**Kick-off: servo motors for robot axes**

We supply builders of industrial robots, who bolt our motors to their own reducers and expect spares to fit for years. They want one family of three AC servo motors, each with a holding brake and a position encoder. We plan 5,000 of each size a year. It is a middle-priced product: cost counts, but a stopped robot costs more.

| | S | M | L |
|---|---|---|---|
| Rated / peak torque, N m | 2 / 8 | 7.2 / 18 | 28 / 70 |
| Speed, rpm | 3,000 | 2,000 | 1,500 |
| Inverter, V | 200 | 380 | 380 |
| Rated / peak current, A | 3.2 / 13 | 6 / 15 | 16.5 / 41 |
| Flange square, mm | 90 | 128 | 190 |
| Register / bolt circle | 80 / 100 | 110 / 145 | 180 / 215 |
| Four bolts, from the motor side | M6 | M8 | M12 |
| Shaft end x projection | 11 x 32 | 22 x 45 | 22 x 65 |
| Key width | 4 | 6 | 6 |
| Radial load, N | 250 | 900 | 1,470 |
| acting before the flange, mm | 20 | 24 | 42 |
| Axial load, N | 75 | 400 | 400 |
| Longest behind flange face | 220 | 275 | 330 |
| Highest above axis | 80 | 125 | 165 |
| Heaviest, kg | 5 | 12 | 42 |

- Bearings: 20,000 h at rated speed under both loads.
- Brake: 24 V to release; unpowered, it holds 1.3 times rated torque.
- Position: 100,000 steps a turn, with turns remembered through a power cut. The cabinet has a backup cell.
- Robots creep along weld seams, so torque must be smooth.
- Up to 40 °C, with dust and coolant spray: IP65 for the body, IP54 at the shaft.
- Exposed metal earthed. The inverter has an input for an overheating signal.
- M's reducer grips its register, so that motor must come off without levers.
- Existing cables: S, 8-pin power block and 15-pin D-sub; M, two MS shell-20 plugs; L, 40 mm flange power plug and M23 signal plug.

Processes and suppliers are open.

## Design

The reducers fix the front of each motor and the cables fix its sockets. What I can choose is how to turn the inverter's current into torque, how to carry the shaft, and how to close the body around it.

**Torque from a fixed current**

All three are permanent-magnet synchronous motors with twelve slots and one coil on each tooth. A winding that spans several teeth would give a smoother field, but its ends cross each other, take more copper and are slow to wind. Single-tooth coils can be needle-wound in place. The estimated torque constants are 0.63, 1.2 and 1.8 N m/A:

- Rated: 0.63 × 3.2 = 2.0, 1.2 × 6 = 7.2 and 1.8 × 16.5 = 29.7 N m.
- Peak, before saturation: 8.2, 18 and 73.8 N m.
- Voltage between lines at rated speed, constant × speed / √3: S makes 0.63 × 314 / 1.73 = 114 V of its 200 V. M makes 145 V and L 163 V of 380 V.

S and M have almost no torque in hand, so that is the first thing to measure. Magnets lose about 0.11% of their flux per kelvin, or 9% from 20 to 100 °C, and even L has only 6% in hand at rated load. Unless the constants hold warm, all three stacks must grow for this too. Saturation can only lower the peak, so M will miss its 18 N m, and S and L may miss their 8 and 70. M's stack must grow before release, and S's and L's too if their 2% and 5% are not enough. S must be weighed first, as the 0.5 kg it has to spare is only estimated. M's 1 mm wire carries 6 / 0.785 = 7.6 A/mm², the highest of the three, so its housing gets ribs.

Smoothness comes from the rotor. Twelve slots and eight poles cog every 15°, so S and M have two rings of magnets set 7.5° apart. L has ten poles and cogs every 6°, so its four rings alternate by 3°. The keyway lies half that offset from a pole. One sintered core, turned end for end, therefore serves both positions. The magnets are crowned, bonded and held by a 0.3 mm glass band, which leaves 0.7 mm to the stator.

The sheets are 0.35 mm M270-35A. M alone needs a million a year, which settles a progressive die.

**Three frames, two kinds of body**

S has no room for a housing. A 7 mm wall, as on M's flats, would leave a 76 mm stator in the 90 mm square. The slots reach out to 36 mm and more, so less than 2 mm of yoke would remain for 7.5 mm teeth. So S's square stack is its own outer wall, held between two shields by four M4 × 120 tie bolts and set by dowels. A laser seam joins the sheets for earthing.

On L the same idea fails on mass. Steel instead of aluminium around a 170 mm stator adds about 8,700 mm² × 126 mm × 4.95 g/cm³ = 5.4 kg to an estimated 36.5 kg, which uses up the 42 kg. Sheets also take no threads for a terminal box. M and L therefore get extruded 6063 housings, sawn, bored and tapped. A cast housing would need draft: 1° over M's 156 mm thickens one end by 2.7 mm.

The housings go on hot. M's stack is 0.16 mm over its bore. At 160 °C the bore has grown 0.37 mm, so the stack drops in. Aluminium outgrows steel, but at 100 °C about 0.06 mm of grip remains. L has 0.24 mm cold and about 0.08 mm hot. I don't trust friction alone with the peak torque, so a 5 mm pin enters a notch in the stack. On L it sees 70,000 / 85 = 824 N, or 42 MPa.

Long steel ties through these housings could gain 12e-6 × 80 × 210,000 = 200 MPa as the aluminium warms. Each shield has four short screws instead: M5 on M, M8 on L.

The shields are A380 die castings, because they combine ribs, bosses and bearing hubs, and 5,000 a year of each pays for dies. Only seats, joints and holes are machined. The 12 and 14 mm flanges are pocketed so that they are not solid lumps. Corner channels along each body let the flange bolts in from behind. M's clears its bolt axis by 8.5 mm, enough for an M8 washer. S's passes an M6 socket head but no washer.

M's flange has two plain 9 mm holes and two tapped M10. M8 mounting bolts pass through all four, and M10 screws in the tapped pair push the motor off its register.

**Carrying the shaft**

The front bearing is located and the rear one slides under a wave washer. Over M's 150 mm between bearings, the housing outgrows the shaft by about 0.14 mm at 100 °C, and two fixed bearings would fight that.

M sets the bearing life. Its 900 N load becomes 900 × 192 / 151.5 = 1,140 N at the front. With 400 N axial and 90 N preload, the equivalent load is about 1.52 kN. A 6305 at 22.5 kN gives (22.5 / 1.52)³ / 0.12 = 27,000 h. A 6205 has the same bore but only 14 kN, and would last about 7,000 h. S takes a 6203 and L a 6307.

Shafts are 42CrMo4, turned and ground, with a hardened seal track. L's 22 mm end is slim for its torque, but the reducer fixes it. At 70 N m it sees 33 MPa of shear, and the key flank 6,364 N / (34 × 2.5) = 75 MPa. The radial load adds 35 MPa of bending at the step to 28 mm. That step is sharp, but even a notch factor of three on both gives √(105² + 3 × 100²) = 203 MPa, against some 500 MPa in reversed bending for quenched and tempered 42CrMo4.

The brake is a bought spring-applied unit on the inside of the rear shield, between the stator and the rear bearing. Behind the bearing it would need a chamber of its own. The coil ends clear it by 6 to 9 mm.

**Signals, leads and sealing**

All three share one bought optical encoder: 17 bit a turn, multi-turn with the cabinet's cell, and its own bearings, so shaft float does not disturb it. M and L hold it on 6 mm cast posts, off the warm shield. S has no posts.

- S: the power block sits in a box cast with the rear shield. The D-sub is in a moulded PBT cap.
- M: the power socket stands on an extruded pedestal. The signal socket is on a cast encoder housing, with room for spare lead.
- L: its 3.6 mm leads need bending room, so it has a cast terminal box. Signal leads have their own hole. The encoder sits in a well under a flat steel cover.

Phase leads pass over the brake through silicone bushes and are soldered to the sockets by hand. Earth tags sit on bare metal. Three 130 °C thermistors in series, one on each phase, trip the inverter 25 K below the class F limit. O-rings seal the spigots, flat gaskets the boxes, and a fluororubber lip seal the shaft. S's stack joints get liquid gasket.

**Building and opening it**

The brake slides over its hub in plain view before the rear bearing goes on. The rotor then goes into the rear shield and the brake is screwed down. The stator is lowered over it, stopping short while the leads are fed through. The front shield with its bearing follows, then circlip, seal, encoder, sockets and covers. The shaft seal and encoder can be changed from outside. The front bearing is bonded and clamped in its shield, so replacing it means taking off the front end.

**Against the brief**

- Torque and speed: the sums agree at rated load, though not yet for warm magnets, and M's peak is missed with the present stack; to be tested, M and S first.
- Temperature at 40 °C: to be tested, including S's encoder on its shield.
- Smooth torque: to be tested.
- Bearing life: met for fatigue, 27,000 h on M, the worst. Grease life isn't shown; it must be worked out from the measured bearing temperature, and a high-temperature grease ordered if it falls short of 20,000 h.
- Brake: met by its rating; 3, 12 and 45 N m are 1.5, 1.67 and 1.6 times rated torque, where 1.3 is asked.
- Position: met, 131,072 steps, with turns counted through a power cut.
- Flanges and plugs: met.
- Shaft ends: open, as the shafts thicken near the flange; L's is 22 mm over its outer 48 mm, M's over 40, and S's is 11 mm over 24. The buyers must say whether their reducers clear this; if not, the shafts must be redrawn.
- Removal of M: to be tested. The M10 screws press on the mouths of the reducer's own M8 threads, so these need a plug first.
- Length over screw heads: met, 195, 248 and 297 mm of 220, 275 and 330.
- Height with caps and screw heads: met, 69, 110 and 146 mm of 80, 125 and 165.
- Mass: estimated at 4.5, 10 and 36.5 kg; to be weighed.
- IP65 and IP54: to be tested. S's liquid-gasket joints are the ones I trust least.
- Overheating signal: provided.
- Earthing: to be tested, first on M's encoder housing, which stands on rubber and has only its thread-locked screws to earth it. It needs an earth connection of its own before release, and so does S's D-sub shell, which sits in plastic. The model doesn't have these connections yet, and still has M's present, shorter stack.
- Volume: the processes suit 5,000 of each, though hand soldering will set the pace at the end of the line. The winding needle's path between the insulators' flanges, 1.9 mm wide on M, is tighter than the slot and must be tried first.
- Cost: not costed.

One thing the brief doesn't limit: L's capped power socket reaches 97 mm sideways, 2 mm past the flange.

design.py (build123d, millimetres) builds the pieces and their assembly, and ends with product, the parts list, where each made piece names the folder of its shop programs. Its other words: bodies: what moves as one, the first standing still; joins: how the copies of a body hold; joints: a tree, each at 0 in the pose drawn; cables: drawn only; order: each copy with the way it comes from, and how far; show: about six seconds of the product at work; stands: false if it is held, hung or bolted down; mounted: what a wall, door or bench holds; part_of: the larger machine; yearly: how many are made in a year; spec: the ratings, loads, sizes and flows of such a product; drives: what moves each axis. Part 1 of 3:

FILE: design.py
"""Three square-flange AC servo motors with brake and encoder: S (90 frame), M (130 frame) and L (190 frame).

In a motor's own coordinates z runs along the shaft from the flange face to the rear, and y points up.
"""

import functools
import math
from dataclasses import dataclass

from build123d import *


# ---------------------------------------------------------------- sizes of all three motors
STOCK = 0.5  # machining stock on die castings
DRAFT = 1  # degrees, on outer walls
CORE_DRAFT = 2  # degrees, on ribs, bosses and cores
EDGE = 0.5  # lead-in chamfers
SLIP = 0.04  # clearance of keyed and glued seats
SPIGOT_PLAY = 0.06
TIGHT = 0.04  # grip of the push-on caps and nets
BEARING_FIT = 0.01  # journals are k5 to m5
KEY_FIT = 0.02  # a keyway in the shaft is P9
GASKET_FREE, GASKET = 1, 0.8  # flat gaskets as cut and as clamped
SPONGE_FREE, SPONGE = 1.5, 1  # closed-cell gaskets under the cast lids, whose feet set the squeeze
GROOVE_DEEP, GROOVE_WIDE = 0.78, 1.4  # an O-ring's groove, in cords
EARTH_TAG, EARTH_WASHER = 0.8, 0.5  # their thicknesses
EARTH_BARREL = (7, 4, 7)  # the tag's upright crimp barrel: from the screw, diameter, height
EARTH_SPOT = (10, 0.5)  # spot face under a tag, kept free of paint
BONDED_SEAL = (4.5, 7, 1)  # M4, under the screws that pass L's cover inside its O-ring: bore, outside, thickness
FILM = 0.2  # labels
DRILL_POINT = 140
PITCH = {2.5: 0.45, 3: 0.5, 4: 0.7, 5: 0.8, 6: 1, 8: 1.25, 10: 1.5}
CLEARANCE = {2.5: 2.9, 3: 3.4, 4: 4.5, 5: 5.5, 6: 6.6, 8: 9}
KEYS = {4: (4, 2.5, 1.8), 5: (5, 3, 2.3), 6: (6, 3.5, 2.8), 8: (7, 4, 3.3), 10: (8, 5, 3.3), 14: (9, 5.5, 3.8)}  # DIN 6885, by width: height, depth in shaft and hub
SLOTS = 12  # one coil a tooth
HALF_SLOT = 180 / SLOTS
LAMINATION = 0.35
LINER, LINER_BEND = 0.25, 0.5  # slot liner's thickness and inner radius
AIR_GAP, BAND, BOND = 1, 0.3, 0.03  # stator to magnet; glass band; glue under a magnet
RIDGE = (1.5, 0.8)  # between the magnets: width, height
PEG_D, PEG_L, PEG_HOLE, PEG_ANGLES = 2, 3, 2.4, (90, 210, 330)  # insulator's pegs, in the yoke behind one tooth of each phase
INSULATOR_WALL, SADDLE = 2, 1  # the wire bends over a rounded saddle, clear of the liner's end
WEDGE_T = 1  # slot wedge and its phase barrier
STATOR_PIN, STATOR_NOTCH, NOTCH_ANGLES = 5, (5.1, 2.5), (30, 150, 270)  # the pin stands in the lowest notch: width, depth
STATOR_PIN_FIT = 0.03  # its hole is reamed this much under, so that it stays tight in the stretched, warm housing
THERMISTOR = (3, 5, 2.5)
SEAL_W = 7
TRACK_UNDER = 0.2  # the seal's track is this much under the bearing's bore, so that the ring passes it freely
ABUTMENT_EDGE = 0.3  # of the shoulder for the rear bearing
RING_RELIEF = 1  # the shield stands clear of the turning inner ring
RING_PROUD = 0.25  # the front outer ring stands out of its seat, so that the retainer clamps it
SPIGOT_WALL = 4
STUB_D = 8  # shaft end under the encoder
CENTRE_HOLE = 4  # 60 degree centre in the stub
HUB_FLOAT = 0.5  # brake hub to rear bearing
BRAKE_ANGLES = (30, 150, 270)
BRAKE_PILOT, BRAKE_LUG = 2, (3, 5)  # three bored lugs centre the brake: depth; their thickness and width
SPLINE_TEETH, SPLINE_H, SPLINE_PLAY = 18, 1.5, 0.05  # brake hub
RETAINER_ANGLES = (90, 210, 330)
ENCODER_D, ENCODER_H, ENCODER_CENTRES, ENCODER_FOOT = 40, 18, 46, 1
ENCODER_HUB = (13, 11, 14)  # diameter; heights of the shaft's end and of the centre screw's head
ENCODER_PLUG, PLUG_Z, PLUG_IN = (10, 3, 7), 13, 3  # width, thickness, length; its height and depth in the encoder
POST_D, POST_H = 7, 6  # cast posts keep the encoder off the warm shield
NET_T, TIE_W, TIE_T = 0.7, 2.5, 1


@dataclass(frozen=True)
class Bearing:
    name: str
    bore: float
    outside: float
    width: float
    inner_ring: float  # its outside diameter
    grams: tuple = ()  # inner ring, outer ring with the balls


@dataclass(frozen=True)
class Brake:
    torque: float
    d: float
    length: float
    circle: float
    screw: tuple  # thread, length, depth of the counterbore
    layers: tuple  # cover plate, friction disc, pressure plate
    hub: tuple  # bore, over the teeth, length
    key: tuple  # width, length
    grams: tuple  # coil body, pressure plate, disc


@dataclass(frozen=True)
class Socket:
    """A round receptacle with a square flange."""
    name: str
    square: float
    centres: float
    flange_t: float
    barrel: tuple  # diameter, height over the seat
    back: tuple  # diameter, depth
    screw: float
    pins: tuple  # count, diameter
    cutout: float


class Motor:
    """What follows from a motor's sizes."""
    post_h, key_angle, teeth = POST_H, 0, (60, 90, 120)  # teeth: where the three phases begin

    def __init__(self):
        self.half = self.square / 2
        self.stack_end = self.stack_z + self.stack
        self.sheets = round(self.stack / LAMINATION)
        self.core_l = self.stack / self.rings
        self.core_r = self.bore / 2 - AIR_GAP - self.magnet_t
        self.tip_x = self.bore / 2 + self.tip
        self.coil_x = (self.tip_x + LINER + WEDGE_T + 0.05, self.yoke_x - 0.8)
        self.saddle_h = self.plate_t + SADDLE
        self.track_d = self.front.bore - TRACK_UNDER
        self.seal_end = self.boss_z + SEAL_W
        self.lip_d = self.seal_d - 2
        self.front_end = self.front_z + self.front.width
        self.seat_end = self.front_end - RING_PROUD
        self.hub_z = self.brake_z - self.brake.hub[2]
        self.rear_z = self.brake_z + 1
        self.wave_z = self.rear_z + self.rear.width
        self.wave_end = self.wave_z + self.wave[3]
        self.encoder_z = self.lip_z + self.post_h
        self.stub_end = self.encoder_z + ENCODER_HUB[1]
        self.place = Plane((*self.stands_at, self.half), Vector(0, 1, 0).rotate(Axis.Z, self.heading), Vector(1, 0, 0).rotate(Axis.Z, self.heading)).location


class Small(Motor):
    """Frameless: the painted stack is the body."""
    tag, stands_at, heading = "S", (-179, -171), 37.5
    square, flange_t, corner_r = 90, 6, 5
    pilot_d, pilot_h, bolt_circle, bolt_d = 80, 3, 100, 6.6  # 90 frame flange
    flat, notch, notch_r = 27, 29.5, 6.5  # half of a flat side; corner channel
    boss_d, boss_z, seal_d, web_z = 41, -6, 35, 2
    shaft_end = ((11, -32),)  # diameter, where it begins
    journal_z, end_thread, out_key = -8, (4, 10), (4, 16, -20)  # key: width, length, middle
    seal_lead = 2  # DIN 3760: the lead-in takes this off the diameter
    body_end, shell = 144, 3.5
    net = ((-37, 1.3), (-20, 0), (-15, 0), (-8.3, 3.3))  # place, slack
    ties, meshes = (-17,), 9
    # inside
    front, front_z, circlip = Bearing("6203", 17, 40, 12, 24.4), 3, (16.2, 1, 3.8, 2.3)  # DIN 471: groove, thickness, lug, back
    retainer, retainer_circle, retainer_screw = (56, 35, 1.5), 47, (3, 8)
    stack_z, stack, bore, tooth, tip, opening, yoke_x = 26, 63, 50, 7.5, 1.5, 2.2, 36  # the stack is built to height, within 0.2, not to a count of sheets
    peg_r = 39.5
    plate_t, wall_h, winding = 1.5, 7.5, (0.75, 36, 23)  # wire, turns, grams a coil: 0.63 N m an ampere
    poles, rings, stagger, magnet_t = 8, 2, 7.5, 3
    shoulder_d, core_d, core_key, ring_t = 23, 25, (8, 56), 4
    brake, brake_z = Brake(3, 68, 26, 58, (4, 30, 4.5), (2.5, 4, 3), (20, 34, 15), (6, 12), (370, 55, 20)), 128
    rear, wave = Bearing("6202", 15, 35, 11, 21.4), (34.6, 29, 0.4, 1.7, 3, 60)  # wave washer: outside, inside, sheet, fitted and free height, force
    wall_z, lip_z, lip_hole = 140, 144, 22
    tie_at, tie_bolt, tie_sink = (23, 39.5), (4, 120), (8, 6)
    dowel, dowel_in = (4, 20), 8  # two in each shield
    spigot_d, spigot_l, cord = 80, 5.5, 1.5
    post_h, encoder_seat = 0, 64
    lead_d, lead_at, lead_tilt, lead_spot, bush_l = 10, (5, 43.3, 106), 20, (12.5, 5), 9  # drilled into the power box through the shield's mouth
    # power box
    box_w, box_top, box_z, box_wall, box_r, box_blend = 34, 69, (97, 138), 3.5, 2.5, 1.5
    socket_y, socket_centres, ear_r, ear_z = 57, 39, 6, 108
    earth, socket_body = (-6.5, 58), (24, 15)
    # encoder cap
    cap_d, cap_flange, cap_lug, cap_end, shelf_end, shelf_y, cap_wall = 87.4, 149, 154, 170, 195, -1, 3
    cap_bore = 80.3
    cap_screw_at, dsub_z, dsub_centres, hood_centres = (-24, 40.5), 184, 33.3, 62
    label = (50, 46, 66)  # width, length, middle
    rated, peak, rpm, radial = 2, 8, 3000, 250


class Medium(Motor):
    """Ribbed extruded housing."""
    tag, stands_at, heading = "M", (70, -170), 35.7
    square, flange_t, corner_d = 128, 12, 164
    pilot_d, pilot_h, bolt_circle, bolt_d, jack_thread = 110, 5, 145, 9, 10  # 130 frame flange
    notch, notch_slope = 42, 48.5  # the corner channel passes an ISO 4762 M10 head and an ISO 7089 M8 washer
    boss_d, boss_z, seal_d, dish_z, web_z = 46, -2, 38, 2, 6
    relief = (3, 57.2, 7.5, 16, 11)  # pocket in the flange: rim, inner radius, depth, bosses of bolts and screws
    side_grooves, groove_w, groove_pitch, groove_first = (4, 6, 8, 8, 8), 3, 5, 18  # their depths
    top_grooves, top_groove = (34, 38.5), (2.5, 2)
    notch_grooves, notch_groove = (55, 58, 61), (1.5, 1)
    screw_at, screw, screw_sink = (30.5, 58.5), (5, 20), (9, 5.5)
    shaft_end = ((22, -45),)
    journal_z, end_thread, out_key, seal_lead = -5, (6, 16), (6, 32, -24), 2.6
    housing_end, body_end = 168, 174
    net = ((-46, 1), (-22, 0), (-15, 0), (-6, 3.1), (-3, 3.3))
    ties, meshes = (-17.5,), 14
    # inside
    front, front_z, circlip = Bearing("6305", 25, 62, 17, 36.6, (60, 170)), 8, (23.9, 1.2, 4.4, 3)
    retainer, retainer_circle, retainer_screw = (83, 55, 2), 72, (4, 10)
    stator_d, stack_z, stack, bore, tooth, tip, opening, yoke_x = 114, 40, 70, 64, 10, 2, 2.6, 48.5
    shrink, pin_l, peg_r = 0.16, 8, 52.5  # the stack is this much over the housing's bore, which outgrows it by 0.10 at 100 C
    plate_t, wall_h, winding = 2, 10, (1, 45, 59)  # 1.2 N m an ampere
    poles, rings, stagger, magnet_t = 8, 2, 7.5, 3.5
    shoulder_d, core_d, core_key, ring_t = 34, 36, (10, 63), 4
    brake, brake_z = Brake(12, 96, 34, 84, (5, 35, 7), (3.5, 5, 4), (28, 44, 23), (8, 20), (1020, 160, 50)), 160
    rear, wave = Bearing("6204", 20, 47, 14, 28.6), (46.6, 39.2, 0.6, 2.2, 3.5, 90)
    wall_z, lip_z, lip_hole = 168, 180, 29
    spigot_d, spigot_l, cord = 112, 7, 1.5
    lead_hole, earth = (14, 140), (2, 154)
    # pedestal and sockets
    pedestal_z, pedestal_w, pedestal_h = 146, 40, 22.5
    bare_seat, pedestal_ring = (42, 0.3, 4), (32, 1.5)  # milled in the housing and kept free of paint: width, depth, corner; O-ring: bore, cord
    socket = Socket("MS3102 shell 20", 38.1, 29.4, 2.3, (31.8, 22.5), (28.6, 10), 3, (9, 2.4), 29.5)
    feedback = Socket("MS3102 shell 20", 38.1, 29.4, 2.3, (31.8, 22.5), (28.6, 10), 3, (17, 1.6), 29.5)
    cap = (34, 16, 38)  # outside, length, rim
    # encoder housing
    drum_d, drum_front, drum_seam, drum_step, drum_end, drum_wall = 90, 179, 184, 0.5, 233, 3
    cover_h, cover_wall = 12, 2.5
    cover_lug, cover_foot, foot_out = 7.4, 4, 3.9  # a foot stands outside each screw, and the gasket passes inside it
    tower_top, tower_w, tower_foot, pad_top, pad_w, pad_end, feedback_z = 75.5, 48, 55, 77.5, 41, 221, 201
    drum_pilot, drum_circle, cover_screws = 56, 70, ((18.5, 56), (26.5, -26.5))
    label, strip, sticker = (43, 71, 72), (39, 6, 32.5), (19, 9, 13, -1.5)
    rated, peak, rpm, radial = 7.2, 18, 2000, 900


class Large(Motor):
    """Smooth extruded housing with a terminal box."""
    tag, stands_at, heading = "L", (-135, 92), 0
    square, flange_t, corner_r = 190, 14, 22
    pilot_d, pilot_h, bolt_circle, bolt_d = 180, 4, 215, 13.5  # IEC 60072-1 flange FF215
    flat, notch, notch_bevel, notch_slope = 57, 62, 89, 72
    boss_d, boss_z, seal_d, dish_z, web_z = 61, -3, 52, 1, 5.5
    relief, relief_land = (3.5, 94, 9, 22, 20), 64  # the land lies between the pockets, in the middle of each side
    back_groove = (85.3, 90.3, 9)  # behind the pilot: radii, depth
    shaft_end = ((22, -65), (28, -17))
    journal_z, end_thread, out_key, seal_lead = -9, (8, 19), (6, 40, -42), 3
    key_angle = -110
    housing_end, body_end = 285, 294
    net = ((-87, -6), (-80, -8.5), (-76, -8.5), (-71, -5.5), (-65, 0), (-31, 0), (-18, 3.3), (-9.5, 6.7), (-4, 6.8))
    ties, meshes = (-33, -78), 12
    # inside
    front, front_z, circlip = Bearing("6307", 35, 80, 21, 49.6, (120, 340)), 8, (33, 1.5, 5.6, 3.9)
    retainer, retainer_circle, retainer_screw = (108, 71, 2.5), 92, (6, 20)
    stator_d, stack_z, stack, bore, tooth, tip, opening, yoke_x = 170, 52, 126, 98, 15.5, 3, 3.6, 72.5
    shrink, pin_l, peg_r = 0.24, 12, 78  # the housing outgrows the stack by 0.16 at 100 C
    plate_t, wall_h, winding = 2.5, 14, (1.5, 44, 222)  # two parallel paths: 1.8 N m an ampere
    teeth = (30, 90, 150)
    poles, rings, stagger, magnet_t = 10, 4, 3, 4.5
    shoulder_d, core_d, core_key, ring_t = 44, 46, (14, 110), 5
    brake, brake_z = Brake(45, 140, 44, 126, (6, 45, 9), (5, 6, 6), (32, 50, 28), (10, 25), (2850, 550, 150)), 244
    rear, wave = Bearing("6205", 25, 52, 15, 33.6), (51.6, 43.5, 0.6, 2.4, 4, 100)
    wall_z, lip_z, lip_hole = 256, 265.5, 31
    screw_at, screw, screw_sink, rear_sink = (50, 85), (8, 25), (14, 8.5), (15, 4.5)
    port_d, channel_d = 6, 10
    spigot_d, spigot_l, cord = 168, 8, 2
    lead_hole, feedback_hole, bush_l, earth = (30, 236), (14, 269), 21, (26.5, 253)
    earth_window = 20  # in the floor of the box, so that the earth screw goes into the housing itself
    bond, bond_boss = (25, 232), (9, 9)  # the box's own earth screw; its boss: diameter, height
    well_d, cover_d, cover_t, cover_circle, cover_screws, cover_ring = 159, 171, 2.5, 153, 6, (163, 2)
    # terminal box and sockets
    box_w, box_z, box_top, box_wall, lid_t, lid_inset = 80, (204, 294), 138.5, 3.5, 3, 3.2
    box_screws = (22, 218, 272)
    socket_y, socket_z, feedback_z = 117, 272, 228
    socket = Socket("40 mm flange", 40, 29.4, 3, (33, 55), (26, 11), 4, (8, 3.6), 27)
    feedback = Socket("M23", 25.7, 19.8, 2, (22.8, 18), (16, 10), 2.5, (12, 1), 17)
    cap, feedback_cap = (42, 24, 42), (27, 13, 28.5)
    label, strip, tape = (41, 65, 166), (39, 6, 129), (13, 25, 27)
    rated, peak, rpm, radial = 28, 70, 1500, 1470


S, M, L = MOTORS = Small(), Medium(), Large()
UP, DOWN, REARWARD, FORWARD, ACROSS = (0, 1, 0), (0, -1, 0), (0, 0, 1), (0, 0, -1), (1, 0, 0)
ON_BASE = (Align.CENTER, Align.CENTER, Align.MIN)
UNDER_TOP = (Align.CENTER, Align.CENTER, Align.MAX)


# ---------------------------------------------------------------- features
def tan(degrees):
    return math.tan(math.radians(degrees))


def turn(point, degrees):
    """A point (x, y, ...) turned about the shaft."""
    c, s = math.cos(math.radians(degrees)), math.sin(math.radians(degrees))
    return (point[0] * c - point[1] * s, point[0] * s + point[1] * c, *point[2:])


def on_circle(d, angles, z):
    return tuple(turn((d / 2, 0, z), a) for a in angles)


def pinwheel(point, z):
    return tuple(turn((*point, z), a) for a in (0, 90, 180, 270))


def four(point, z):
    return tuple((sx * point[0], sy * point[1], z) for sx, sy in ((1, 1), (-1, 1), (-1, -1), (1, -1)))


def mirrored(quarter):
    """A whole outline from its first quadrant, given anticlockwise."""
    half = [*quarter, *[(-x, y, *r) for x, y, *r in reversed(quarter)]]
    return [*half, *[(-x, -y, *r) for x, y, *r in half]]


def rounded(corners):
    """For each corner (x, y) or (x, y, radius): its point, or start, middle and end of its arc."""
    for before, corner, after in zip(corners[-1:] + corners, corners, corners[1:] + corners[:1]):
        point = Vector(corner[:2])
        if len(corner) == 2:
            yield (point,)
            continue
        a, b = (Vector(before[:2]) - point).normalized(), (Vector(after[:2]) - point).normalized()
        half = math.radians(a.get_angle(b)) / 2
        leg, inset = corner[2] / math.tan(half), corner[2] / math.sin(half) - corner[2]
        yield point + a * leg, point + (a + b).normalized() * inset, point + b * leg


def outline(corners, plane=Plane.XY):
    """A sketch through corners (x, y) or (x, y, radius)."""
    area = sum(a[0] * b[1] - a[1] * b[0] for a, b in zip(corners, corners[1:] + corners[:1]))
    turns, edges = list(rounded(corners if area > 0 else corners[::-1])), []
    for this, following in zip(turns, turns[1:] + turns[:1]):
        if len(this) == 3:
            edges.append(Edge.make_three_point_arc(*this))
        if (following[0] - this[-1]).length > 1e-6:
            edges.append(Edge.make_line(this[-1], following[0]))
    return Sketch([Face(Wire(edges)).moved(plane.location)])


def section(corners):
    """Half a section (radius, z) to revolve about the shaft."""
    return outline(corners, Plane.XZ)


def rectangle(width, height, radius, centre=(0, 0)):
    return outline([(centre[0] + x, centre[1] + y, r) for x, y, r in mirrored([(width / 2, height / 2, radius)])])


def drafted(sketch, start, end, angle):
    """A sketch drawn from z = start to z = end; it narrows on the way by the draft angle."""
    prism = Solid.extrude(sketch.face().moved(Location((0, 0, start))), Vector(0, 0, end - start))
    sides = [f for f in prism.faces() if abs(f.normal_at().Z) < 0.5]
    return prism.draft(sides, Plane((0, 0, start), z_dir=(0, 0, end - start)), angle)


def boss(at, d, root, top, angle=CORE_DRAFT):
    """A round boss, d across at its top."""
    plane = Plane((at[0], at[1], root), z_dir=(0, 0, top - root))
    return Solid.make_cone(d / 2 + abs(top - root) * tan(angle), d / 2, abs(top - root), plane)


def lug(at, angle, d, reach, root, top, draft):
    """A boss that runs on into a wall, which lies at that angle from it."""
    grow = abs(top - root) * tan(draft)
    r, end = d / 2 + grow, reach + grow
    corners = [turn(p, angle) for p in ((end, -r), (end, r), (-r, r, r - 0.1), (-r, -r, r - 0.1))]
    return drafted(outline([(at[0] + x, at[1] + y, *rest) for x, y, *rest in corners]), root, top, draft)


def rib(angle, inner, outer, width, root, top):
    """A radial rib, width across at its top."""
    half = width / 2 + abs(top - root) * tan(CORE_DRAFT)
    return drafted(outline([turn(p, angle) for p in ((inner, -half), (outer, -half), (outer, half), (inner, half))]), root, top, CORE_DRAFT)


@dataclass(frozen=True)
class Holes:
    """Like holes. depth is that of the full diameter, or of the thread."""
    places: tuple
    along: tuple
    d: float
    depth: float
    tapped: bool = False
    through: bool = False
    reamed: bool = False
    sink: tuple = ()  # counterbore: diameter, depth

    @property
    def drill_d(self):
        return round(self.d - PITCH[self.d], 2) if self.tapped else round(self.d - 0.2, 1) if self.reamed else self.d

    @property
    def drill_depth(self):
        return self.depth + (0 if self.through else 2 * PITCH[self.d] if self.tapped else 1 if self.reamed else 0)


def tapped(places, along, d, engaged):
    """Blind threads for screws that go in by engaged."""
    return Holes(tuple(places), along, d, math.ceil(2 * (engaged + 1.5 * PITCH[d])) / 2, tapped=True)


def hole_tools(*sets):
    tools = []
    for h in sets:
        mouth = [(h.sink[0] / 2, 0), (h.sink[0] / 2, h.sink[1]), (h.d / 2, h.sink[1])] if h.sink else [(h.d / 2, 0)]
        foot = [(h.drill_d / 2, h.depth), (h.drill_d / 2, h.drill_depth)] if h.drill_depth > h.depth else []
        point = h.drill_depth + (0 if h.through else h.drill_d / 2 / tan(DRILL_POINT / 2))
        tool = Solid.revolve(section([(0, 0), *mouth, (h.d / 2, h.depth), *foot, (0, point)]).face(), 360, Axis.Z)
        tools += [tool.moved(Plane(p, z_dir=h.along).location) for p in h.places]
    return tools


def core_pins(*sets):
    """Holes along z as they are cast: tapered, with stock for the drill."""
    pins = []
    for h in sets:
        past = 2 * STOCK if h.through else -STOCK
        for d, depth in ((h.drill_d, h.drill_depth + past), *([(h.sink[0], h.sink[1] - STOCK)] if h.sink else [])):
            pins += [boss(p, d - 0.4 - 2 * (depth + 1) * tan(CORE_DRAFT), p[2] - h.along[2], p[2] + h.along[2] * depth) for p in h.places]
    return pins


def threads(*sets):
    return [{"male": False, "d": h.d, "pitch": PITCH[h.d], "from": list(p), "to": [a + b * h.depth for a, b in zip(p, h.along)]} for h in sets if h.tapped for p in h.places]


def outside_of(path):
    """What turning takes off outside a path (radius, z) that rises from the free end."""
    return section([*path, (path[-1][0], path[0][1])])


def inside_of(path):
    """What boring takes out inside a path (radius, z) that falls from the mouth."""
    back = math.copysign(2 * STOCK, path[0][1] - path[-1][1])
    return section([*path, (0, path[-1][1]), (0, path[0][1] + back), (path[0][0], path[0][1] + back)])


def spigot_path(m, d, root, way, out_to):
    """A spigot with its lead-in and the face it stands on."""
    tip, r = root + way * m.spigot_l, (d - SPIGOT_PLAY) / 2
    return [(r - 0.8, tip + way * 0.5), (r, tip - way * 1.1), (r, root), (out_to, root)]


def ring_groove(m, d, root, way):
    """An O-ring's groove in a spigot: floor radius, middle, width."""
    return d / 2 - GROOVE_DEEP * m.cord, root + way * (m.spigot_l - 1.1) / 2, GROOVE_WIDE * m.cord


def face_groove(bore, cord):
    """An O-ring's groove in a flat face: inner radius, outer radius, depth."""
    return (bore + cord - GROOVE_WIDE * cord) / 2, (bore + cord + GROOVE_WIDE * cord) / 2, GROOVE_DEEP * cord


def face_groove_section(ring, z, way):
    inner, outer, depth = face_groove(*ring)
    return section([(inner, z), (outer, z), (outer, z + way * depth), (inner, z + way * depth)])


def groove_section(floor, middle, width):
    return section([(floor, middle - width / 2), (floor + 3, middle - width / 2), (floor + 3, middle + width / 2), (floor, middle + width / 2)])


def body_corners(m):
    """The square body with a channel for a flange bolt in each corner."""
    if m is S:
        bevel = m.half - m.notch + m.flat
        half = [(m.half, m.flat, 1.5), (bevel, m.notch, 1.5)]
        return mirrored([*half, (m.notch, m.notch, m.notch_r), *[(y, x, r) for x, y, r in reversed(half)]])
    if m is M:
        half = [(m.half, m.notch, 1), (m.notch_slope, m.notch, 3)]
    else:
        half = [(m.half, m.flat, 1), (m.notch_bevel, m.notch, 1), (m.notch_slope, m.notch, 2)]
    return mirrored([*half, *[(y, x, r) for x, y, r in reversed(half)]])


# ---------------------------------------------------------------- front shields
def flange_outline(m):
    with BuildSketch() as flange:
        if m is M:
            Rectangle(m.square, m.square)
            Circle(m.corner_d / 2, mode=Mode.INTERSECT)
            fillet(flange.vertices(), 3)
        else:
            RectangleRounded(m.square, m.square, m.corner_r)
    return flange.sketch


def front_paths(m):
    """The turned faces of a front shield."""
    reach, seat, pilot = 0.72 * m.square, m.front.outside / 2 + 0.01, (m.pilot_d - 0.03) / 2
    face = [(pilot - EDGE, -m.pilot_h), (pilot, EDGE - m.pilot_h), (pilot, 0), (reach, 0)]
    if m is S:
        face = [(m.boss_d / 2 - 1, m.boss_z - 1), (m.boss_d / 2 - 1, m.boss_z), (m.boss_d / 2, m.boss_z + 1), (m.boss_d / 2, -m.pilot_h), *face]
        joint = [(m.spigot_d / 2, m.stack_z + 1), (m.spigot_d / 2, m.stack_z), (reach, m.stack_z)]
    else:
        face = [(pilot - 2 * EDGE, -m.pilot_h - EDGE), *face[1:]]
        joint = spigot_path(m, m.spigot_d, m.flange_t, 1, reach)
    bearing = [(m.retainer[0] / 2 + 1, m.seat_end), (seat + EDGE, m.seat_end), (seat, m.seat_end - EDGE), (seat, m.front_z), (m.lip_d / 2, m.front_z), (m.lip_d / 2, m.seal_end - 1)]
    seal = [(m.boss_d / 2 + 1 if m is not S else m.boss_d / 2 - 0.5, m.boss_z), (m.seal_d / 2 + 0.3, m.boss_z), (m.seal_d / 2, m.boss_z + 0.8), (m.seal_d / 2, m.seal_end), (m.lip_d / 2 - EDGE, m.seal_end)]
    return {"face": face, "joint": joint, "bearing": bearing, "seal": seal}


def front_holes(m):
    bolts = on_circle(m.bolt_circle, (45, 135, 225, 315), 0)
    holes = {"retainer": tapped(on_circle(m.retainer_circle, RETAINER_ANGLES, m.seat_end), FORWARD, m.retainer_screw[0], m.retainer_screw[1] - m.retainer[2]),
             "flange": Holes(bolts[::2] if m is M else bolts, REARWARD, m.bolt_d, m.flange_t, through=True)}
    if m is S:
        holes["tie"] = tapped(pinwheel(m.tie_at, m.stack_z), FORWARD, m.tie_bolt[0], m.stack_z - m.body_end + m.tie_sink[1] + m.tie_bolt[1])
        holes["dowel"] = dowel_holes(m.stack_z, FORWARD)
    else:
        holes["housing"] = Holes(four(m.screw_at, 0), REARWARD, CLEARANCE[m.screw[0]], m.flange_t, through=True, sink=m.screw_sink)
    if m is M:
        holes["jacking"] = Holes(bolts[1::2], REARWARD, m.jack_thread, m.flange_t, tapped=True, through=True)
    return holes


def dowel_holes(z, along):
    return Holes(pinwheel((-S.tie_at[0], S.tie_at[1]), z)[::2], along, S.dowel[0], S.dowel_in + 0.5, reamed=True)


def small_room(mouth, floor, draft):
    """The inside of the small motor's shields follows their outside."""
    side, notch = S.half - S.shell, S.notch - S.shell
    room = drafted(outline(mirrored([(side, notch, 3), (notch, notch, S.notch_r + S.shell), (notch, side, 3)])), mouth, floor, draft)
    return room.fillet(1.5, [e for e in room.edges() if abs(e.center().Z - floor) < 0.01])


def flange_relief(m):
    """Pockets even out the flange: in the back of the medium one, in the face of the large one."""
    rim, inner, depth, bolt_boss, screw_boss = m.relief
    with BuildSketch() as pocket:
        if m is M:
            Rectangle(m.square - 2 * rim, m.square - 2 * rim)
            Circle(m.corner_d / 2 - rim, mode=Mode.INTERSECT)
        else:
            RectangleRounded(m.square - 2 * rim, m.square - 2 * rim, m.corner_r - rim)
            with PolarLocations(m.bolt_circle / 2, 4, 45):
                Rectangle(2 * m.corner_r, rim, mode=Mode.SUBTRACT)
            with PolarLocations(m.half, 4):
                Rectangle(m.half, m.relief_land, mode=Mode.SUBTRACT)
        Circle(inner, mode=Mode.SUBTRACT)
        with PolarLocations(m.bolt_circle / 2, 4, 45):
            Circle(bolt_boss / 2, mode=Mode.SUBTRACT)
        with Locations(*front_holes(m)["housing"].places):
            Circle(screw_boss / 2, mode=Mode.SUBTRACT)
        fillet([v for v in pocket.vertices() if is_corner(v, pocket.edges())], 0.8)
    mouth, way = (m.flange_t + STOCK, -1) if m is M else (-STOCK, 1)
    return [drafted(face, mouth, mouth + way * depth, 3) for face in pocket.faces()]


def is_corner(vertex, edges):
    ways = [e.tangent_at(t) for e in edges for t in (0, 1) if (e.position_at(t) - Vector(vertex)).length < 1e-4]
    return abs(ways[0].dot(ways[-1])) < 0.99


@functools.cache
def front_casting(m):
    seat, hub, pilot = m.front.outside / 2 - STOCK, m.front.outside / 2 + 4, m.pilot_d / 2 + STOCK
    nose, back, holes = m.boss_z - STOCK, m.seat_end + STOCK, front_holes(m)
    shoulder, land, lip = m.front_z + STOCK, m.retainer[1] / 2, m.lip_d / 2 - STOCK
    relief = [(lip, shoulder)] if m is S else [(land, shoulder), (land - 0.2, m.front_z - RING_RELIEF), (lip, m.front_z - RING_RELIEF)]
    bore = [(hub + 0.6, m.web_z, 2), (hub, back), (seat, back), (seat - 0.4, shoulder), *relief,
            (lip - 0.2, m.seal_end - STOCK), (m.seal_d / 2 - STOCK - 0.4, m.seal_end - STOCK), (m.seal_d / 2 - STOCK, nose)]
    if m is S:
        rim, wall, end = pilot - 2, m.half - m.shell, m.stack_z + STOCK
        ring = [(m.boss_d / 2 + STOCK, nose), (m.boss_d / 2 + STOCK + 0.2, -m.pilot_h - STOCK), (pilot, -m.pilot_h - STOCK), (pilot + 0.2, -STOCK), (rim, -STOCK), (rim, m.web_z)]
    else:
        rim, wall, end = m.spigot_d / 2 + STOCK + 0.3, m.spigot_d / 2 - SPIGOT_WALL, m.flange_t + m.spigot_l
        ring = [(m.boss_d / 2, nose), (m.boss_d / 2 + 0.4, m.dish_z, 1.5), (pilot - 7.5, m.dish_z, 2), (pilot - 6, -m.pilot_h, 1.5), (pilot, -m.pilot_h), (pilot + 0.2, -STOCK),
                (rim, -STOCK), (rim, m.flange_t + STOCK), (rim - 0.3, end), (wall, end), (wall - 0.6, m.web_z, 2)]
    with BuildPart() as casting:
        add(drafted(flange_outline(m), -STOCK, m.flange_t + (0 if m is S else STOCK), DRAFT))
        if m is S:
            add(drafted(outline(body_corners(m)), -STOCK, end, DRAFT))
            add(small_room(end, m.web_z, CORE_DRAFT), mode=Mode.SUBTRACT)
        Cylinder(rim - 1, 4 * end, mode=Mode.SUBTRACT)
        revolve(section(ring + bore), Axis.Z)
        add([boss(p, 2 * m.retainer_screw[0] + 0.2, m.web_z - 1, back, 1.5) for p in on_circle(m.retainer_circle + 0.4, RETAINER_ANGLES, 0)])
        add([rib(a, hub - 1, wall + 1, 3, m.web_z - 1, m.web_z + 6) for a in range(0, 360, 60 if m is not S else 180)])
        if m is S:
            add([boss(p, 8, m.web_z - 1, end, DRAFT) for p in holes["tie"].places + holes["dowel"].places])
        else:
            for angle in (45, 135, 225, 315):  # low ribs in the dish
                extrude(outline([(-2, m.dish_z + 0.5), (-1, m.dish_z - 2.2, 0.8), (1, m.dish_z - 2.2, 0.8), (2, m.dish_z + 0.5)],
                                Plane.YZ.offset(m.boss_d / 2 - 1)).rotate(Axis.Z, angle), pilot - 4 - m.boss_d / 2)
            add(flange_relief(m), mode=Mode.SUBTRACT)
            add(core_pins(*[h for h in holes.values() if h.drill_d > 4]), mode=Mode.SUBTRACT)
        if m is L:
            (inner, outer, depth), mouth = m.back_groove, m.flange_t + STOCK
            revolve(section([(inner, mouth), (inner + 0.5, mouth - depth, 1.5), (outer - 0.5, mouth - depth, 1.5), (outer, mouth)]), Axis.Z, mode=Mode.SUBTRACT)
    return casting.part


def make_front_shield(m):
    paths = front_paths(m)
    with BuildPart() as shield:
        add(front_casting(m))
        for name in ("face", "joint"):
            revolve(outside_of(paths[name]), Axis.Z, mode=Mode.SUBTRACT)
        for name in ("bearing", "seal"):
            revolve(inside_of(paths[name]), Axis.Z, mode=Mode.SUBTRACT)
        if m is not S:
            revolve(groove_section(*ring_groove(m, m.spigot_d, m.flange_t, 1)), Axis.Z, mode=Mode.SUBTRACT)
        add(hole_tools(*front_holes(m).values()), mode=Mode.SUBTRACT)
    return shield.part


# ---------------------------------------------------------------- housings
M.seat_y = M.half - M.bare_seat[1]


def housing_corners(m):
    """The extrusion's outline."""
    if m is L:
        return body_corners(m)
    quarter, (top_w, top_deep), (notch_w, notch_deep) = [], m.top_groove, m.notch_groove
    for k, deep in enumerate(m.side_grooves):
        low, high = (m.groove_first + k * m.groove_pitch + s * m.groove_w / 2 for s in (-1, 1))
        quarter += [(m.half, low, 0.6), (m.half - deep, low, 1), (m.half - deep, high, 1), (m.half, high, 0.6)]
    quarter += body_corners(m)[:3]
    for y in m.notch_grooves:
        quarter += [(m.notch, y - notch_w / 2), (m.notch - notch_deep, y, 0.4), (m.notch, y + notch_w / 2)]
    quarter.append(body_corners(m)[3])
    for x in reversed(m.top_grooves):
        quarter += [(x + top_w / 2, m.half, 0.6), (x + top_w / 2, m.half - top_deep, 1), (x - top_w / 2, m.half - top_deep, 1), (x - top_w / 2, m.half, 0.6)]
    return mirrored(quarter)


def housing_channels(m):
    """Diameter and place: four ports are tapped at both ends; the others even out the wall."""
    return [(d, p[:2]) for d, at in ((m.port_d, m.screw_at), (m.channel_d, m.screw_at[::-1])) for p in four(at, 0)] if m is L else []


def housing_bore(m):
    """From the rear: stator seat, its shoulder, the seat of the front spigot."""
    rear, front = m.stator_d / 2, m.spigot_d / 2
    return [(rear + EDGE, m.housing_end), (rear, m.housing_end - 1), (rear, m.stack_z), (front, m.stack_z), (front, m.flange_t + 1), (front + EDGE, m.flange_t)]


def socket_screws(socket, y, z):
    return tuple((x, y, z + along) for x, along, _ in four((socket.centres / 2,) * 2, 0))


def box_screw_places(y):
    x, *rows = L.box_screws
    return tuple((side * x, y, z) for side in (-1, 1) for z in rows)


def housing_holes(m):
    (d, length), wall = m.screw, m.half - m.stator_d / 2
    holes = {"lead": Holes(((0, m.half, m.lead_hole[1]),), DOWN, m.lead_hole[0], wall + 2, through=True),
             "front": tapped(four(m.screw_at, m.flange_t), REARWARD, d, length - m.flange_t + m.screw_sink[1]),
             "rear": tapped(four(m.screw_at, m.housing_end), FORWARD, d, length - rear_heads(m) + m.housing_end),
             "pin": Holes(((0, -m.half, m.stack_z + m.stack / 2),), UP, STATOR_PIN - STATOR_PIN_FIT, wall + 0.5, through=True, reamed=True)}
    if m is M:
        holes["pedestal"] = tapped(socket_screws(m.socket, m.seat_y, m.pedestal_z), DOWN, 3, 5.2)
        holes["earth"] = Holes(((m.earth[0], m.seat_y, m.earth[1]),), DOWN, 4, wall, tapped=True, through=True)
    else:
        holes["feedback"] = Holes(((0, m.half, m.feedback_hole[1]),), DOWN, m.feedback_hole[0], wall + 1, through=True)
        holes["box"] = tapped(box_screw_places(m.half), DOWN, 4, 8)
        holes["earth"] = earth_hole((m.earth[0], m.half, m.earth[1]), DOWN)
    return holes


def rear_heads(m):
    return m.body_end - (m.rear_sink[1] if m is L else 0)


def earth_hole(at, along):
    return Holes((at,), along, 4, 8.5, tapped=True, sink=EARTH_SPOT)


def bare_seat():
    """Where the pedestal stands: width, and from where to where; it runs out at the rear."""
    width, _, corner = M.bare_seat
    return width, M.pedestal_z - width / 2, M.housing_end + corner


def make_housing(m):
    with BuildPart() as housing:
        extrude(outline(housing_corners(m), Plane.XY.offset(m.flange_t)), m.housing_end - m.flange_t)
        for d, at in housing_channels(m):
            with Locations(at):
                Cylinder(d / 2, m.housing_end, align=ON_BASE, mode=Mode.SUBTRACT)
        if m is M:
            width, start, end = bare_seat()
            with BuildSketch(Plane((0, m.seat_y, (start + end) / 2), x_dir=ACROSS, z_dir=UP)):
                RectangleRounded(width, end - start, m.bare_seat[2])
            extrude(amount=1, mode=Mode.SUBTRACT)
        revolve(section([*housing_bore(m), (0, m.flange_t), (0, m.housing_end)]), Axis.Z, mode=Mode.SUBTRACT)
        add(hole_tools(*housing_holes(m).values()), mode=Mode.SUBTRACT)
    return housing.part


# ---------------------------------------------------------------- rear shields
L.cover_seat = L.body_end - L.cover_t
L.cover_places = on_circle(L.cover_circle, range(0, 360, 360 // L.cover_screws), L.cover_seat)
M.drum_places = on_circle(M.drum_circle, (60, 120, 240, 300), M.body_end)
S.earth_z = S.box_z[0] + 13
S.lead_way = tuple(Vector(UP).rotate(Axis.X, S.lead_tilt))


def rear_paths(m):
    """The turned faces of a rear shield."""
    reach, seat = 0.62 * m.square, m.rear.outside / 2 + 0.01
    pilot, lugs = (m.brake.d + SPIGOT_PLAY) / 2, m.brake_z - BRAKE_PILOT
    bearing = [(pilot + EDGE, lugs), (pilot, lugs + EDGE), (pilot, m.brake_z),
               (seat + EDGE, m.brake_z), (seat, m.brake_z + EDGE), (seat, m.wave_end), (m.lip_hole / 2 - 1, m.wave_end)]
    if m is S:
        joint = [(m.spigot_d / 2, m.stack_end - 1), (m.spigot_d / 2, m.stack_end), (reach, m.stack_end)]
        back = spigot_path(m, m.spigot_d, m.body_end, 1, reach)
    else:
        joint = spigot_path(m, m.stator_d, m.housing_end, -1, reach)
    if m is M:
        pilot = (m.drum_pilot - 0.1) / 2
        back = [(pilot - 2 * EDGE, m.lip_z + EDGE), (pilot, m.lip_z - EDGE), (pilot, m.body_end), (reach, m.body_end)]
    if m is L:
        back = [(m.cover_d / 2 + 1, m.body_end), (m.cover_d / 2 + 0.5, m.body_end), (m.cover_d / 2 + 0.5, m.cover_seat), (m.cover_circle / 2 - 7, m.cover_seat)]
    return {"bearing": bearing, "joint": joint, "back": back}


def rear_groove(m):
    return ring_groove(m, m.cap_bore, m.body_end, 1) if m is S else ring_groove(m, m.stator_d, m.housing_end, -1)


def rear_holes(m):
    d, length, sunk = m.brake.screw
    brake = on_circle(m.brake.circle, BRAKE_ANGLES, m.brake_z)
    holes = {"brake": Holes(brake, REARWARD, d, m.body_end - m.brake_z, tapped=True, through=True) if m is S else tapped(brake, REARWARD, d, length - m.brake.length + sunk),
             "encoder": tapped(on_circle(ENCODER_CENTRES, (0, 180), m.encoder_z), FORWARD, 3, 6 - ENCODER_FOOT)}
    if m is S:
        holes["tie"] = Holes(pinwheel(m.tie_at, m.body_end), FORWARD, CLEARANCE[m.tie_bolt[0]], m.body_end - m.stack_end, through=True, sink=m.tie_sink)
        holes["dowel"] = dowel_holes(m.stack_end, REARWARD)
        holes["cap"] = tapped(pinwheel(m.cap_screw_at, m.body_end), FORWARD, 3, 6)
        holes["socket"] = tapped([(side * m.socket_centres / 2, m.socket_y, m.box_z[1]) for side in (-1, 1)], FORWARD, 3, 6)
        holes["earth"] = earth_hole((*m.earth, m.earth_z), FORWARD)
        holes["lead"] = Holes(tuple(moved([m.lead_at], m.lead_way, m.lead_spot[1])), m.lead_way, m.lead_d, m.lead_spot[1] + m.bush_l - 1, through=True, sink=m.lead_spot)
        return holes
    holes["housing"] = Holes(four(m.screw_at, m.body_end), FORWARD, CLEARANCE[m.screw[0]], m.body_end - m.housing_end, through=True, sink=m.rear_sink if m is L else ())
    if m is M:
        holes["drum"] = tapped(m.drum_places, FORWARD, 4, 7)
    else:
        holes["feedback"] = Holes(((0, m.stator_d / 2, m.feedback_hole[1]),), DOWN, m.feedback_hole[0], 8, through=True)
        holes["cover"] = tapped(m.cover_places, FORWARD, 4, 8)
    return holes


def power_box():
    """The box on the small motor, with a tapering boss for each screw of its socket."""
    front, rear = S.box_z
    with BuildPart() as box:
        add(drafted(rectangle(S.box_w + 1, S.box_top - S.half + 6, S.box_r + 0.7, (0, (S.box_top + S.half - 5.5) / 2)), rear, front, DRAFT))
        fillet(box.edges().group_by(Axis.Z)[0], 2)
        for side in (-1, 1):
            with BuildSketch(Plane.XY.offset(S.ear_z)):
                with Locations((side * (S.box_w / 2 - 2), S.socket_y)):
                    Circle(1.5)
            with BuildSketch(Plane.XY.offset(rear)):
                with Locations((side * S.socket_centres / 2, S.socket_y)):
                    Circle(S.ear_r)
            loft()
    return box.part


def box_foot(part):
    """The edges along which the box's sides and front meet the shield."""
    on_roof = lambda p: abs(p.Y - S.half + (S.box_z[1] - p.Z) * tan(0.6)) < 0.01 and abs(p.X) < S.box_w / 2 + 1
    return [e for e in part.edges() if all(on_roof(e.position_at(t)) for t in (0, 1)) and S.box_z[0] - 1 < e.center().Z < S.box_z[1] - 1]


@functools.cache
def rear_casting(m):
    seat, hub, face = m.rear.outside / 2 - STOCK, m.rear.outside / 2 + 4.5, m.brake_z - STOCK
    back, holes = m.lip_z + (STOCK if m is S else 0), rear_holes(m)
    centre = [(m.lip_hole / 2 + 0.2, back), (m.lip_hole / 2, m.wave_end - STOCK), (seat - 0.45, m.wave_end - STOCK), (seat, face), (hub, face), (hub + 0.5, m.wall_z, 2)]
    with BuildPart() as casting:
        if m is S:
            mouth, parting, end = m.stack_end - STOCK, m.box_z[1], m.body_end + STOCK
            add(drafted(outline(body_corners(m)), parting, mouth, 0.6))
            add(power_box())
            fillet(box_foot(casting.part), m.box_blend)
            add(drafted(outline(body_corners(m)), parting, end, CORE_DRAFT))
            rim, tip = m.spigot_d / 2 + STOCK + 0.3, m.body_end + m.spigot_l
            add(small_room(mouth, m.wall_z, 1.3), mode=Mode.SUBTRACT)
            Cylinder(hub, 2 * tip, mode=Mode.SUBTRACT)
            revolve(section([*centre, (rim, m.wall_z), (rim, end), (rim - 0.3, tip), (rim - 4.3, tip), (rim - 4.7, back, 1)]), Axis.Z)
            add([boss(p, 7.4, m.wall_z + 1, mouth, 0.8) for p in holes["tie"].places + holes["dowel"].places])
            add([boss(p, m.tie_sink[0] + 2.4, m.wall_z + 1, m.body_end - m.tie_sink[1] - 2) for p in holes["tie"].places])
            add([boss(p, 6.5, m.wall_z + 1, m.wall_z - 6) for p in holes["cap"].places[1::2]])
            add([boss(p, m.tie_sink[0] - 1, end, m.body_end - m.tie_sink[1] + STOCK) for p in holes["tie"].places], mode=Mode.SUBTRACT)
            room = rectangle(m.box_w - 2 * m.box_wall + 1, m.box_top - m.half - m.box_wall - 2, 3, (0, m.socket_y))
            add(drafted(room, parting, m.box_z[0] + m.box_wall, 1.5), mode=Mode.SUBTRACT)
            add(boss(m.earth, 8.2, m.box_z[0] + 2, m.earth_z))
            add([boss(p, 7, m.wall_z + 1, m.wall_z - 6) for p in holes["encoder"].places])
        else:
            plate, tip, rim, wall = m.housing_end - STOCK, m.housing_end - m.spigot_l, m.stator_d / 2 + STOCK + 0.3, m.stator_d / 2 - SPIGOT_WALL - 0.4
            end = m.body_end + (STOCK if m is M else 0)
            add(drafted(outline(body_corners(m)), plate, end, DRAFT))
            Cylinder(rim - 0.5, 2 * end + 1, mode=Mode.SUBTRACT)
            if m is M:
                pilot = m.drum_pilot / 2 + STOCK
                ring = [(wall, m.wall_z, 2), (wall + 0.4, tip), (rim - 0.3, tip), (rim, plate), (rim, end), (pilot + 0.3, end), (pilot, back)]
            else:
                floor, wall = m.wall_z + 4, m.well_d / 2 + 2
                ring = [(wall + 1.5, m.wall_z, 3), (wall + 2.2, tip), (rim - 0.3, tip), (rim, plate), (rim, end), (m.cover_d / 2, end),
                        (m.cover_d / 2 - 0.1, m.cover_seat + STOCK), (m.well_d / 2 + 0.5, m.cover_seat + STOCK), (m.well_d / 2 - 0.7, floor, 2), (hub + 0.3, floor, 2), (hub, back)]
            revolve(section(centre + ring), Axis.Z)
            add([boss(p, POST_D, back - 1, m.encoder_z + STOCK) for p in holes["encoder"].places])
            if m is M:
                add([boss(p, 8.5, m.wall_z + 1, m.wall_z - 6) for p in m.drum_places])
            else:
                add([lug(p, 360 * k / m.cover_screws, 8, 4.5, floor - 1, m.cover_seat + STOCK, 0.7) for k, p in enumerate(m.cover_places)])
        add([boss(p, 2 * m.brake.screw[0] + 0.2, m.wall_z + 1, face) for p in holes["brake"].places])
        add([rib(a, hub - 1, wall + 1.5 if m is M else m.brake.circle / 2, 3, m.wall_z + 1, face + 3) for a in BRAKE_ANGLES])
        lug_in = m.brake.d / 2 - STOCK - (m.wall_z + 1 - m.brake_z) * tan(CORE_DRAFT)
        lug_out = wall + 1.6 if m is M else m.brake.d / 2 + BRAKE_LUG[0]
        add([rib(a, lug_in, lug_out, BRAKE_LUG[1], m.wall_z + 1, m.brake_z - BRAKE_PILOT) for a in BRAKE_ANGLES])
        add([rib(a, m.brake.circle / 2, lug_in + 1.5, BRAKE_LUG[1] - 0.5, m.wall_z + 1, face) for a in BRAKE_ANGLES])
        if m is not S:
            add(core_pins(holes["brake"], *([holes["housing"]] if m is L else [])), mode=Mode.SUBTRACT)
    return casting.part


def make_rear_shield(m):
    paths = rear_paths(m)
    with BuildPart() as shield:
        add(rear_casting(m))
        revolve(outside_of(paths["joint"]), Axis.Z, mode=Mode.SUBTRACT)
        revolve(inside_of(paths["bearing"]), Axis.Z, mode=Mode.SUBTRACT)
        revolve((inside_of if m is L else outside_of)(paths["back"]), Axis.Z, mode=Mode.SUBTRACT)
        revolve(groove_section(*rear_groove(m)), Axis.Z, mode=Mode.SUBTRACT)
        with Locations((0, 0, m.encoder_z)):  # encoder seat, or the tops of its posts
            Cylinder(m.encoder_seat / 2 if m is S else ENCODER_CENTRES / 2 + POST_D, 1, align=ON_BASE, mode=Mode.SUBTRACT)
        if m is L:
            revolve(face_groove_section(m.cover_ring, m.cover_seat, -1), Axis.Z, mode=Mode.SUBTRACT)
        add(hole_tools(*rear_holes(m).values()), mode=Mode.SUBTRACT)
    return shield.part


# ---------------------------------------------------------------- encoder cap of the small motor
S.cap_seat = S.body_end + 4  # under the screw heads
S.insert_places = tuple((side * S.hood_centres / 2, S.shelf_y - 0.4, S.dsub_z) for side in (-1, 1))
SHELF_INSIDE = (S.shelf_y - S.cap_wall, S.cap_end - S.cap_wall - 1, DRAFT + 0.2)  # y, z, slope
DSUB_SEAT = Plane((0, SHELF_INSIDE[0] - (S.dsub_z - SHELF_INSIDE[1]) * tan(SHELF_INSIDE[2]), S.dsub_z), x_dir=ACROSS, z_dir=(0, 1, tan(SHELF_INSIDE[2])))
CAP_CORE = (-26.9, 35)  # a pin that cores each lug
INSERT = (4, 4)  # M3: outside, length
DSUB_FRAME, DSUB_WINDOW, DSUB_PANEL = (41, 14.5, 7), (26.8, 10), 1.6  # a sealed DA-15, mounted from behind, with blind threads in its frame


def shelf_step(y, z, slope):
    """All that lies above y and behind z; its floor falls to the rear by the slope."""
    return outline([(y, z), (S.half + 5, z - 1), (S.half + 5, z + 40), (y - 40 * tan(slope), z + 40)], Plane.YZ)


def cap_shelf_cuts():
    """The D-sub's recess, window and screw holes, and the holes of the hood's two inserts, which a slide forms."""
    with BuildPart() as panel:
        add(drafted(rectangle(DSUB_FRAME[0] + 3, DSUB_FRAME[1] + 3, 2), S.cap_wall + 0.8, DSUB_PANEL, 3))
        add(drafted(rectangle(*[size + 0.2 for size in DSUB_WINDOW], 1.5), DSUB_PANEL, -1, 3))
        add([boss(p, CLEARANCE[3] - 0.3, DSUB_PANEL, -1) for p in dsub_threads().places])
    with BuildPart() as cuts:
        for x, y, _ in S.insert_places:
            r, foot = INSERT[0] / 2, y - INSERT[1] - 0.2
            add(Pos(x, 0) * Solid.revolve(section([(0, foot - 0.6), (r - EDGE, foot - 0.6), (r, foot), (r, S.shelf_y + 0.5), (0, S.shelf_y + 0.5)]).face(), 360, Axis.Z))
    return [panel.solid().moved(DSUB_SEAT.location), *[s.moved(on_top(0, S.dsub_z)) for s in cuts.solids()]]


def dsub_threads():
    return tapped(on_circle(S.dsub_centres, (0, 180), 0), FORWARD, 3, 6 - DSUB_PANEL - GASKET)

def cap_room():
    """The inside of the cap."""
    r, end = S.cap_bore / 2, S.shelf_end - S.cap_wall
    with BuildPart() as room:
        revolve(section([(0, S.body_end), (r + 0.6, S.body_end), (r, S.body_end + 0.8), (r - 0.06, S.body_end + S.spigot_l), (r - 1.3, end, 1.5), (0, end)]), Axis.Z)
        extrude(shelf_step(*SHELF_INSIDE), S.half, both=True, mode=Mode.SUBTRACT)
        for x, y, z in S.insert_places:  # a pad under each insert runs back to the end wall
            add(drafted(rectangle(8.5, 12, 2, (x, y - 0.7)), end + 0.5, z - 4, DRAFT), mode=Mode.SUBTRACT)
    return room.part


def make_encoder_cap():
    r, (x, y) = S.cap_d / 2, S.cap_screw_at
    with BuildPart() as cap:
        revolve(section([(0, S.body_end), (r + 0.15, S.body_end), (r - 1.5, S.shelf_end, 2), (0, S.shelf_end)]), Axis.Z)
        extrude(shelf_step(S.shelf_y, S.cap_end, DRAFT), S.half + 5, both=True, mode=Mode.SUBTRACT)
        fillet([e for e in cap.edges() if S.cap_end - 1.5 < e.center().Z < S.cap_end and e.center().Y > 10], 1.5)
        add(drafted(outline(body_corners(S)), S.body_end, S.cap_flange, DRAFT))
        for angle in (0, 90, 180, 270):
            ear = [(-S.notch + 0.2, 30), (x + 6, 36), (x + 6, S.half - 0.2, 1.5), (-S.flat - 0.1, S.half - 0.2, 1.5), (-S.notch + 0.2, S.half - S.notch + S.flat - 0.1, 1.5)]
            add(drafted(outline([turn(p, angle) for p in ear]), S.cap_flange - 1, S.cap_lug, DRAFT))
        add(cap_room(), mode=Mode.SUBTRACT)
        for angle in (0, 90, 180, 270):
            p = turn((x, y, S.body_end), angle)
            with Locations(p):
                Cylinder(CLEARANCE[3] / 2, S.cap_seat - S.body_end, align=ON_BASE, mode=Mode.SUBTRACT)
            add(boss(p, 6, S.cap_lug + 1, S.cap_seat, DRAFT), mode=Mode.SUBTRACT)
            add(boss(turn(CAP_CORE, angle), 2.2, S.body_end, S.cap_lug - 3, DRAFT), mode=Mode.SUBTRACT)
        add(cap_shelf_cuts(), mode=Mode.SUBTRACT)
        for x, y, z in S.insert_places:  # the pads are cored from the rear
            add(drafted(rectangle(3.4, 3, 1, (x, (y + S.shelf_y - 7) / 2)), S.shelf_end, z + 4, DRAFT), mode=Mode.SUBTRACT)
    return cap.part


# ---------------------------------------------------------------- pedestal and encoder housing of the medium motor
M.pedestal_top = M.seat_y + M.pedestal_h
M.drum_z = M.body_end + GASKET
M.cover_places = tuple((side * x, y, M.drum_end) for x, y in M.cover_screws for side in (-1, 1))
LUG_ANGLES = (180, 0, 225, 315)  # from each cover screw to the wall
M.cover_lugs = [Location((x, y), a) for (x, y, _), a in zip(M.cover_places, LUG_ANGLES)]


def pedestal_holes():
    return {"screws": Holes(four((M.socket.centres / 2,) * 2, M.pedestal_h), FORWARD, CLEARANCE[3], M.pedestal_h, through=True)}


def pedestal_outline():
    return rectangle(M.pedestal_w, M.pedestal_w, 2)


def make_pedestal():
    """Upright, on z = 0. Both ends stay bare and are clamped metal to metal, which earths it and the socket's shell; O-rings seal them."""
    with BuildPart() as pedestal:
        extrude(pedestal_outline(), M.pedestal_h)
        Cylinder(M.socket.cutout / 2, M.pedestal_h, align=ON_BASE, mode=Mode.SUBTRACT)
        for z, way in ((0, 1), (M.pedestal_h, -1)):
            revolve(face_groove_section(M.pedestal_ring, z, way), Axis.Z, mode=Mode.SUBTRACT)
        add(hole_tools(*pedestal_holes().values()), mode=Mode.SUBTRACT)
    return pedestal.part


def drum_outline(inset, corner_r=3):
    """A drum under a tower."""
    with BuildSketch() as keyhole:
        Circle(M.drum_d / 2 - inset)
        Polygon((M.tower_foot / 2 - inset, 30), (M.tower_w / 2 - inset, M.tower_top - inset), (inset - M.tower_w / 2, M.tower_top - inset), (inset - M.tower_foot / 2, 30), align=None)
        fillet([v for v in keyhole.vertices() if v.Y > 1], corner_r)
    return keyhole.sketch


def drum_holes():
    return {"foot": Holes(tuple((x, y, M.drum_front) for x, y, _ in M.drum_places), FORWARD, CLEARANCE[4], M.drum_front - M.drum_z, through=True),
            "cover": tapped(M.cover_places, FORWARD, 3, 20 - M.cover_h - SPONGE),
            "mouth": Holes(((0, M.pad_top, M.feedback_z),), DOWN, M.feedback.cutout, 8, through=True),
            "socket": Holes(socket_screws(M.feedback, M.pad_top, M.feedback_z), DOWN, 3, 8, tapped=True, through=True)}


@functools.cache
def drum_casting():
    front, end = M.drum_z - STOCK, M.drum_end + STOCK
    with BuildPart() as casting:
        add(drafted(drum_outline(0), M.drum_seam, end, 0.6))
        add(drafted(drum_outline(M.drum_step), M.drum_seam, front, CORE_DRAFT))
        pad = rectangle(M.pad_w + 1, 5, 1.5, (0, M.pad_top + STOCK + 0.4 - 2.5))
        add([drafted(pad, M.drum_seam, z, draft) for z, draft in ((M.pad_end, 0.6), (M.drum_front, CORE_DRAFT))])
        add(drafted(drum_outline(M.drum_wall + 0.7), end, M.drum_front, DRAFT), mode=Mode.SUBTRACT)
        add([lug(p, a, M.cover_lug, 4.8, M.drum_front - 1, end, 0.8) for p, a in zip(M.cover_places, LUG_ANGLES)])
        add(boss((0, 0), M.drum_pilot - 2 * STOCK - 0.4, M.drum_front + 0.5, front), mode=Mode.SUBTRACT)
    return casting.part


def make_encoder_housing():
    with BuildPart() as housing:
        add(drum_casting())
        with Locations((0, M.pad_top, M.drum_z)):  # front face, rear face and pad are milled
            Box(2 * M.drum_d, 2 * M.pad_top, M.drum_end - M.drum_z, align=(Align.CENTER, Align.MAX, Align.MIN), mode=Mode.INTERSECT)
        with Locations((0, 0, M.drum_z)):
            Cylinder(M.drum_pilot / 2, M.drum_front - M.drum_z, align=ON_BASE, mode=Mode.SUBTRACT)
        add(hole_tools(*drum_holes().values()), mode=Mode.SUBTRACT)
    return housing.part


def drum_cover_holes():
    return {"screws": Holes(tuple((x, y, M.cover_h) for x, y, _ in M.cover_places), FORWARD, CLEARANCE[3], M.cover_h + SPONGE, through=True)}


@functools.cache
def drum_cover_casting():
    """A shallow cup with its rim on z = 0, and a foot beside each screw."""
    floor = M.cover_h - M.cover_wall
    with BuildPart() as casting:
        add(drafted(drum_outline(-M.drum_step), 0, M.cover_h, 1.5))
        fillet(casting.edges().group_by(Axis.Z)[-1], 1)
        add(drafted(drum_outline(M.drum_wall + 0.5), 0, floor, 3), mode=Mode.SUBTRACT)
        add([lug(p, a, M.cover_lug, 5, floor + 1, 0, CORE_DRAFT) for p, a in zip(M.cover_places, LUG_ANGLES)])
        add([place * boss((M.foot_out, 0), M.cover_foot, 0, -SPONGE) for place in M.cover_lugs])
    return casting.part


def make_drum_cover():
    with BuildPart() as cover:
        add(drum_cover_casting())
        add(hole_tools(*drum_cover_holes().values()), mode=Mode.SUBTRACT)
    return cover.part


# ---------------------------------------------------------------- terminal box of the large motor
L.box_l = L.box_z[1] - L.box_z[0]
L.box_mid = sum(L.box_z) / 2
L.box_y = L.half + GASKET
L.box_h = L.box_top - L.box_y
L.lid_places = four((L.box_w / 2 - L.lid_inset, L.box_l / 2 - L.lid_inset), L.box_h)
L.lid_foot = L.lid_inset + 2.6  # a bare foot under each lid screw stands on the bare rim: it earths the lid and sets the gasket's squeeze
L.bond_at = (L.bond[0], L.box_y + L.box_wall + L.bond_boss[1], L.bond[1])
BOX = Plane((0, L.box_y, L.box_mid), x_dir=ACROSS, z_dir=UP)  # the box stands on z = 0 of its own


def in_box(point):
    return tuple(BOX.to_local_coords(Vector(point)))


def side_socket_screws(socket, z):
    return tuple((-L.box_w / 2, L.socket_y + up, z + along) for up, along, _ in four((socket.centres / 2,) * 2, 0))


def box_holes():
    holes = {"foot": Holes(tuple(map(in_box, box_screw_places(L.box_y + L.box_wall))), FORWARD, CLEARANCE[4], L.box_wall, through=True),
             "lid": tapped(L.lid_places, FORWARD, 3, 10 - L.lid_t - SPONGE),
             "bond": earth_hole(in_box(L.bond_at), FORWARD)}
    for name, socket, z in (("power", L.socket, L.socket_z), ("feedback", L.feedback, L.feedback_z)):
        holes[f"{name} mouth"] = Holes((in_box((-L.box_w / 2, L.socket_y, z)),), ACROSS, socket.cutout, 8, through=True)
        holes[name] = Holes(tuple(map(in_box, side_socket_screws(socket, z))), ACROSS, socket.screw, 9, tapped=True, through=True)
    return holes


@functools.cache
def box_casting():
    top = L.box_h + STOCK
    with BuildPart() as casting:
        add(drafted(rectangle(L.box_w + 1, L.box_l, 1.5, (-STOCK, 0)), top, -STOCK, 0.6))
        add(drafted(box_room_outline(), top, L.box_wall, 1.2), mode=Mode.SUBTRACT)
        add([drafted(pad, L.box_wall - 1, top, 0.7) for pad in corner_pads(L.lid_foot + 2.7, 1.5, 3.5)])
        add(boss(in_box(L.bond_at), L.bond_boss[0], L.box_wall - 1, L.box_wall + L.bond_boss[1]))
        add([boss(p, d, L.box_wall + 0.5, -STOCK) for d, (p,) in box_windows()], mode=Mode.SUBTRACT)
    return casting.part


def corner_pads(inner, outer, radius):
    """A square in each corner of the box, between two distances from its sides."""
    x, y = L.box_w / 2, L.box_l / 2
    corners = ((inner, inner, radius), (outer, inner, 0.3), (outer, outer, 1.3), (inner, outer, 0.3))
    return [outline([(sx * (x - a), sy * (y - b), r) for a, b, r in corners]) for sx in (-1, 1) for sy in (-1, 1)]


def box_windows():
    return [(d, [in_box((x, 0, z))]) for x, d, z in ((0, *L.lead_hole), (0, *L.feedback_hole), (L.earth[0] - 2.5, L.earth_window, L.earth[1]))]
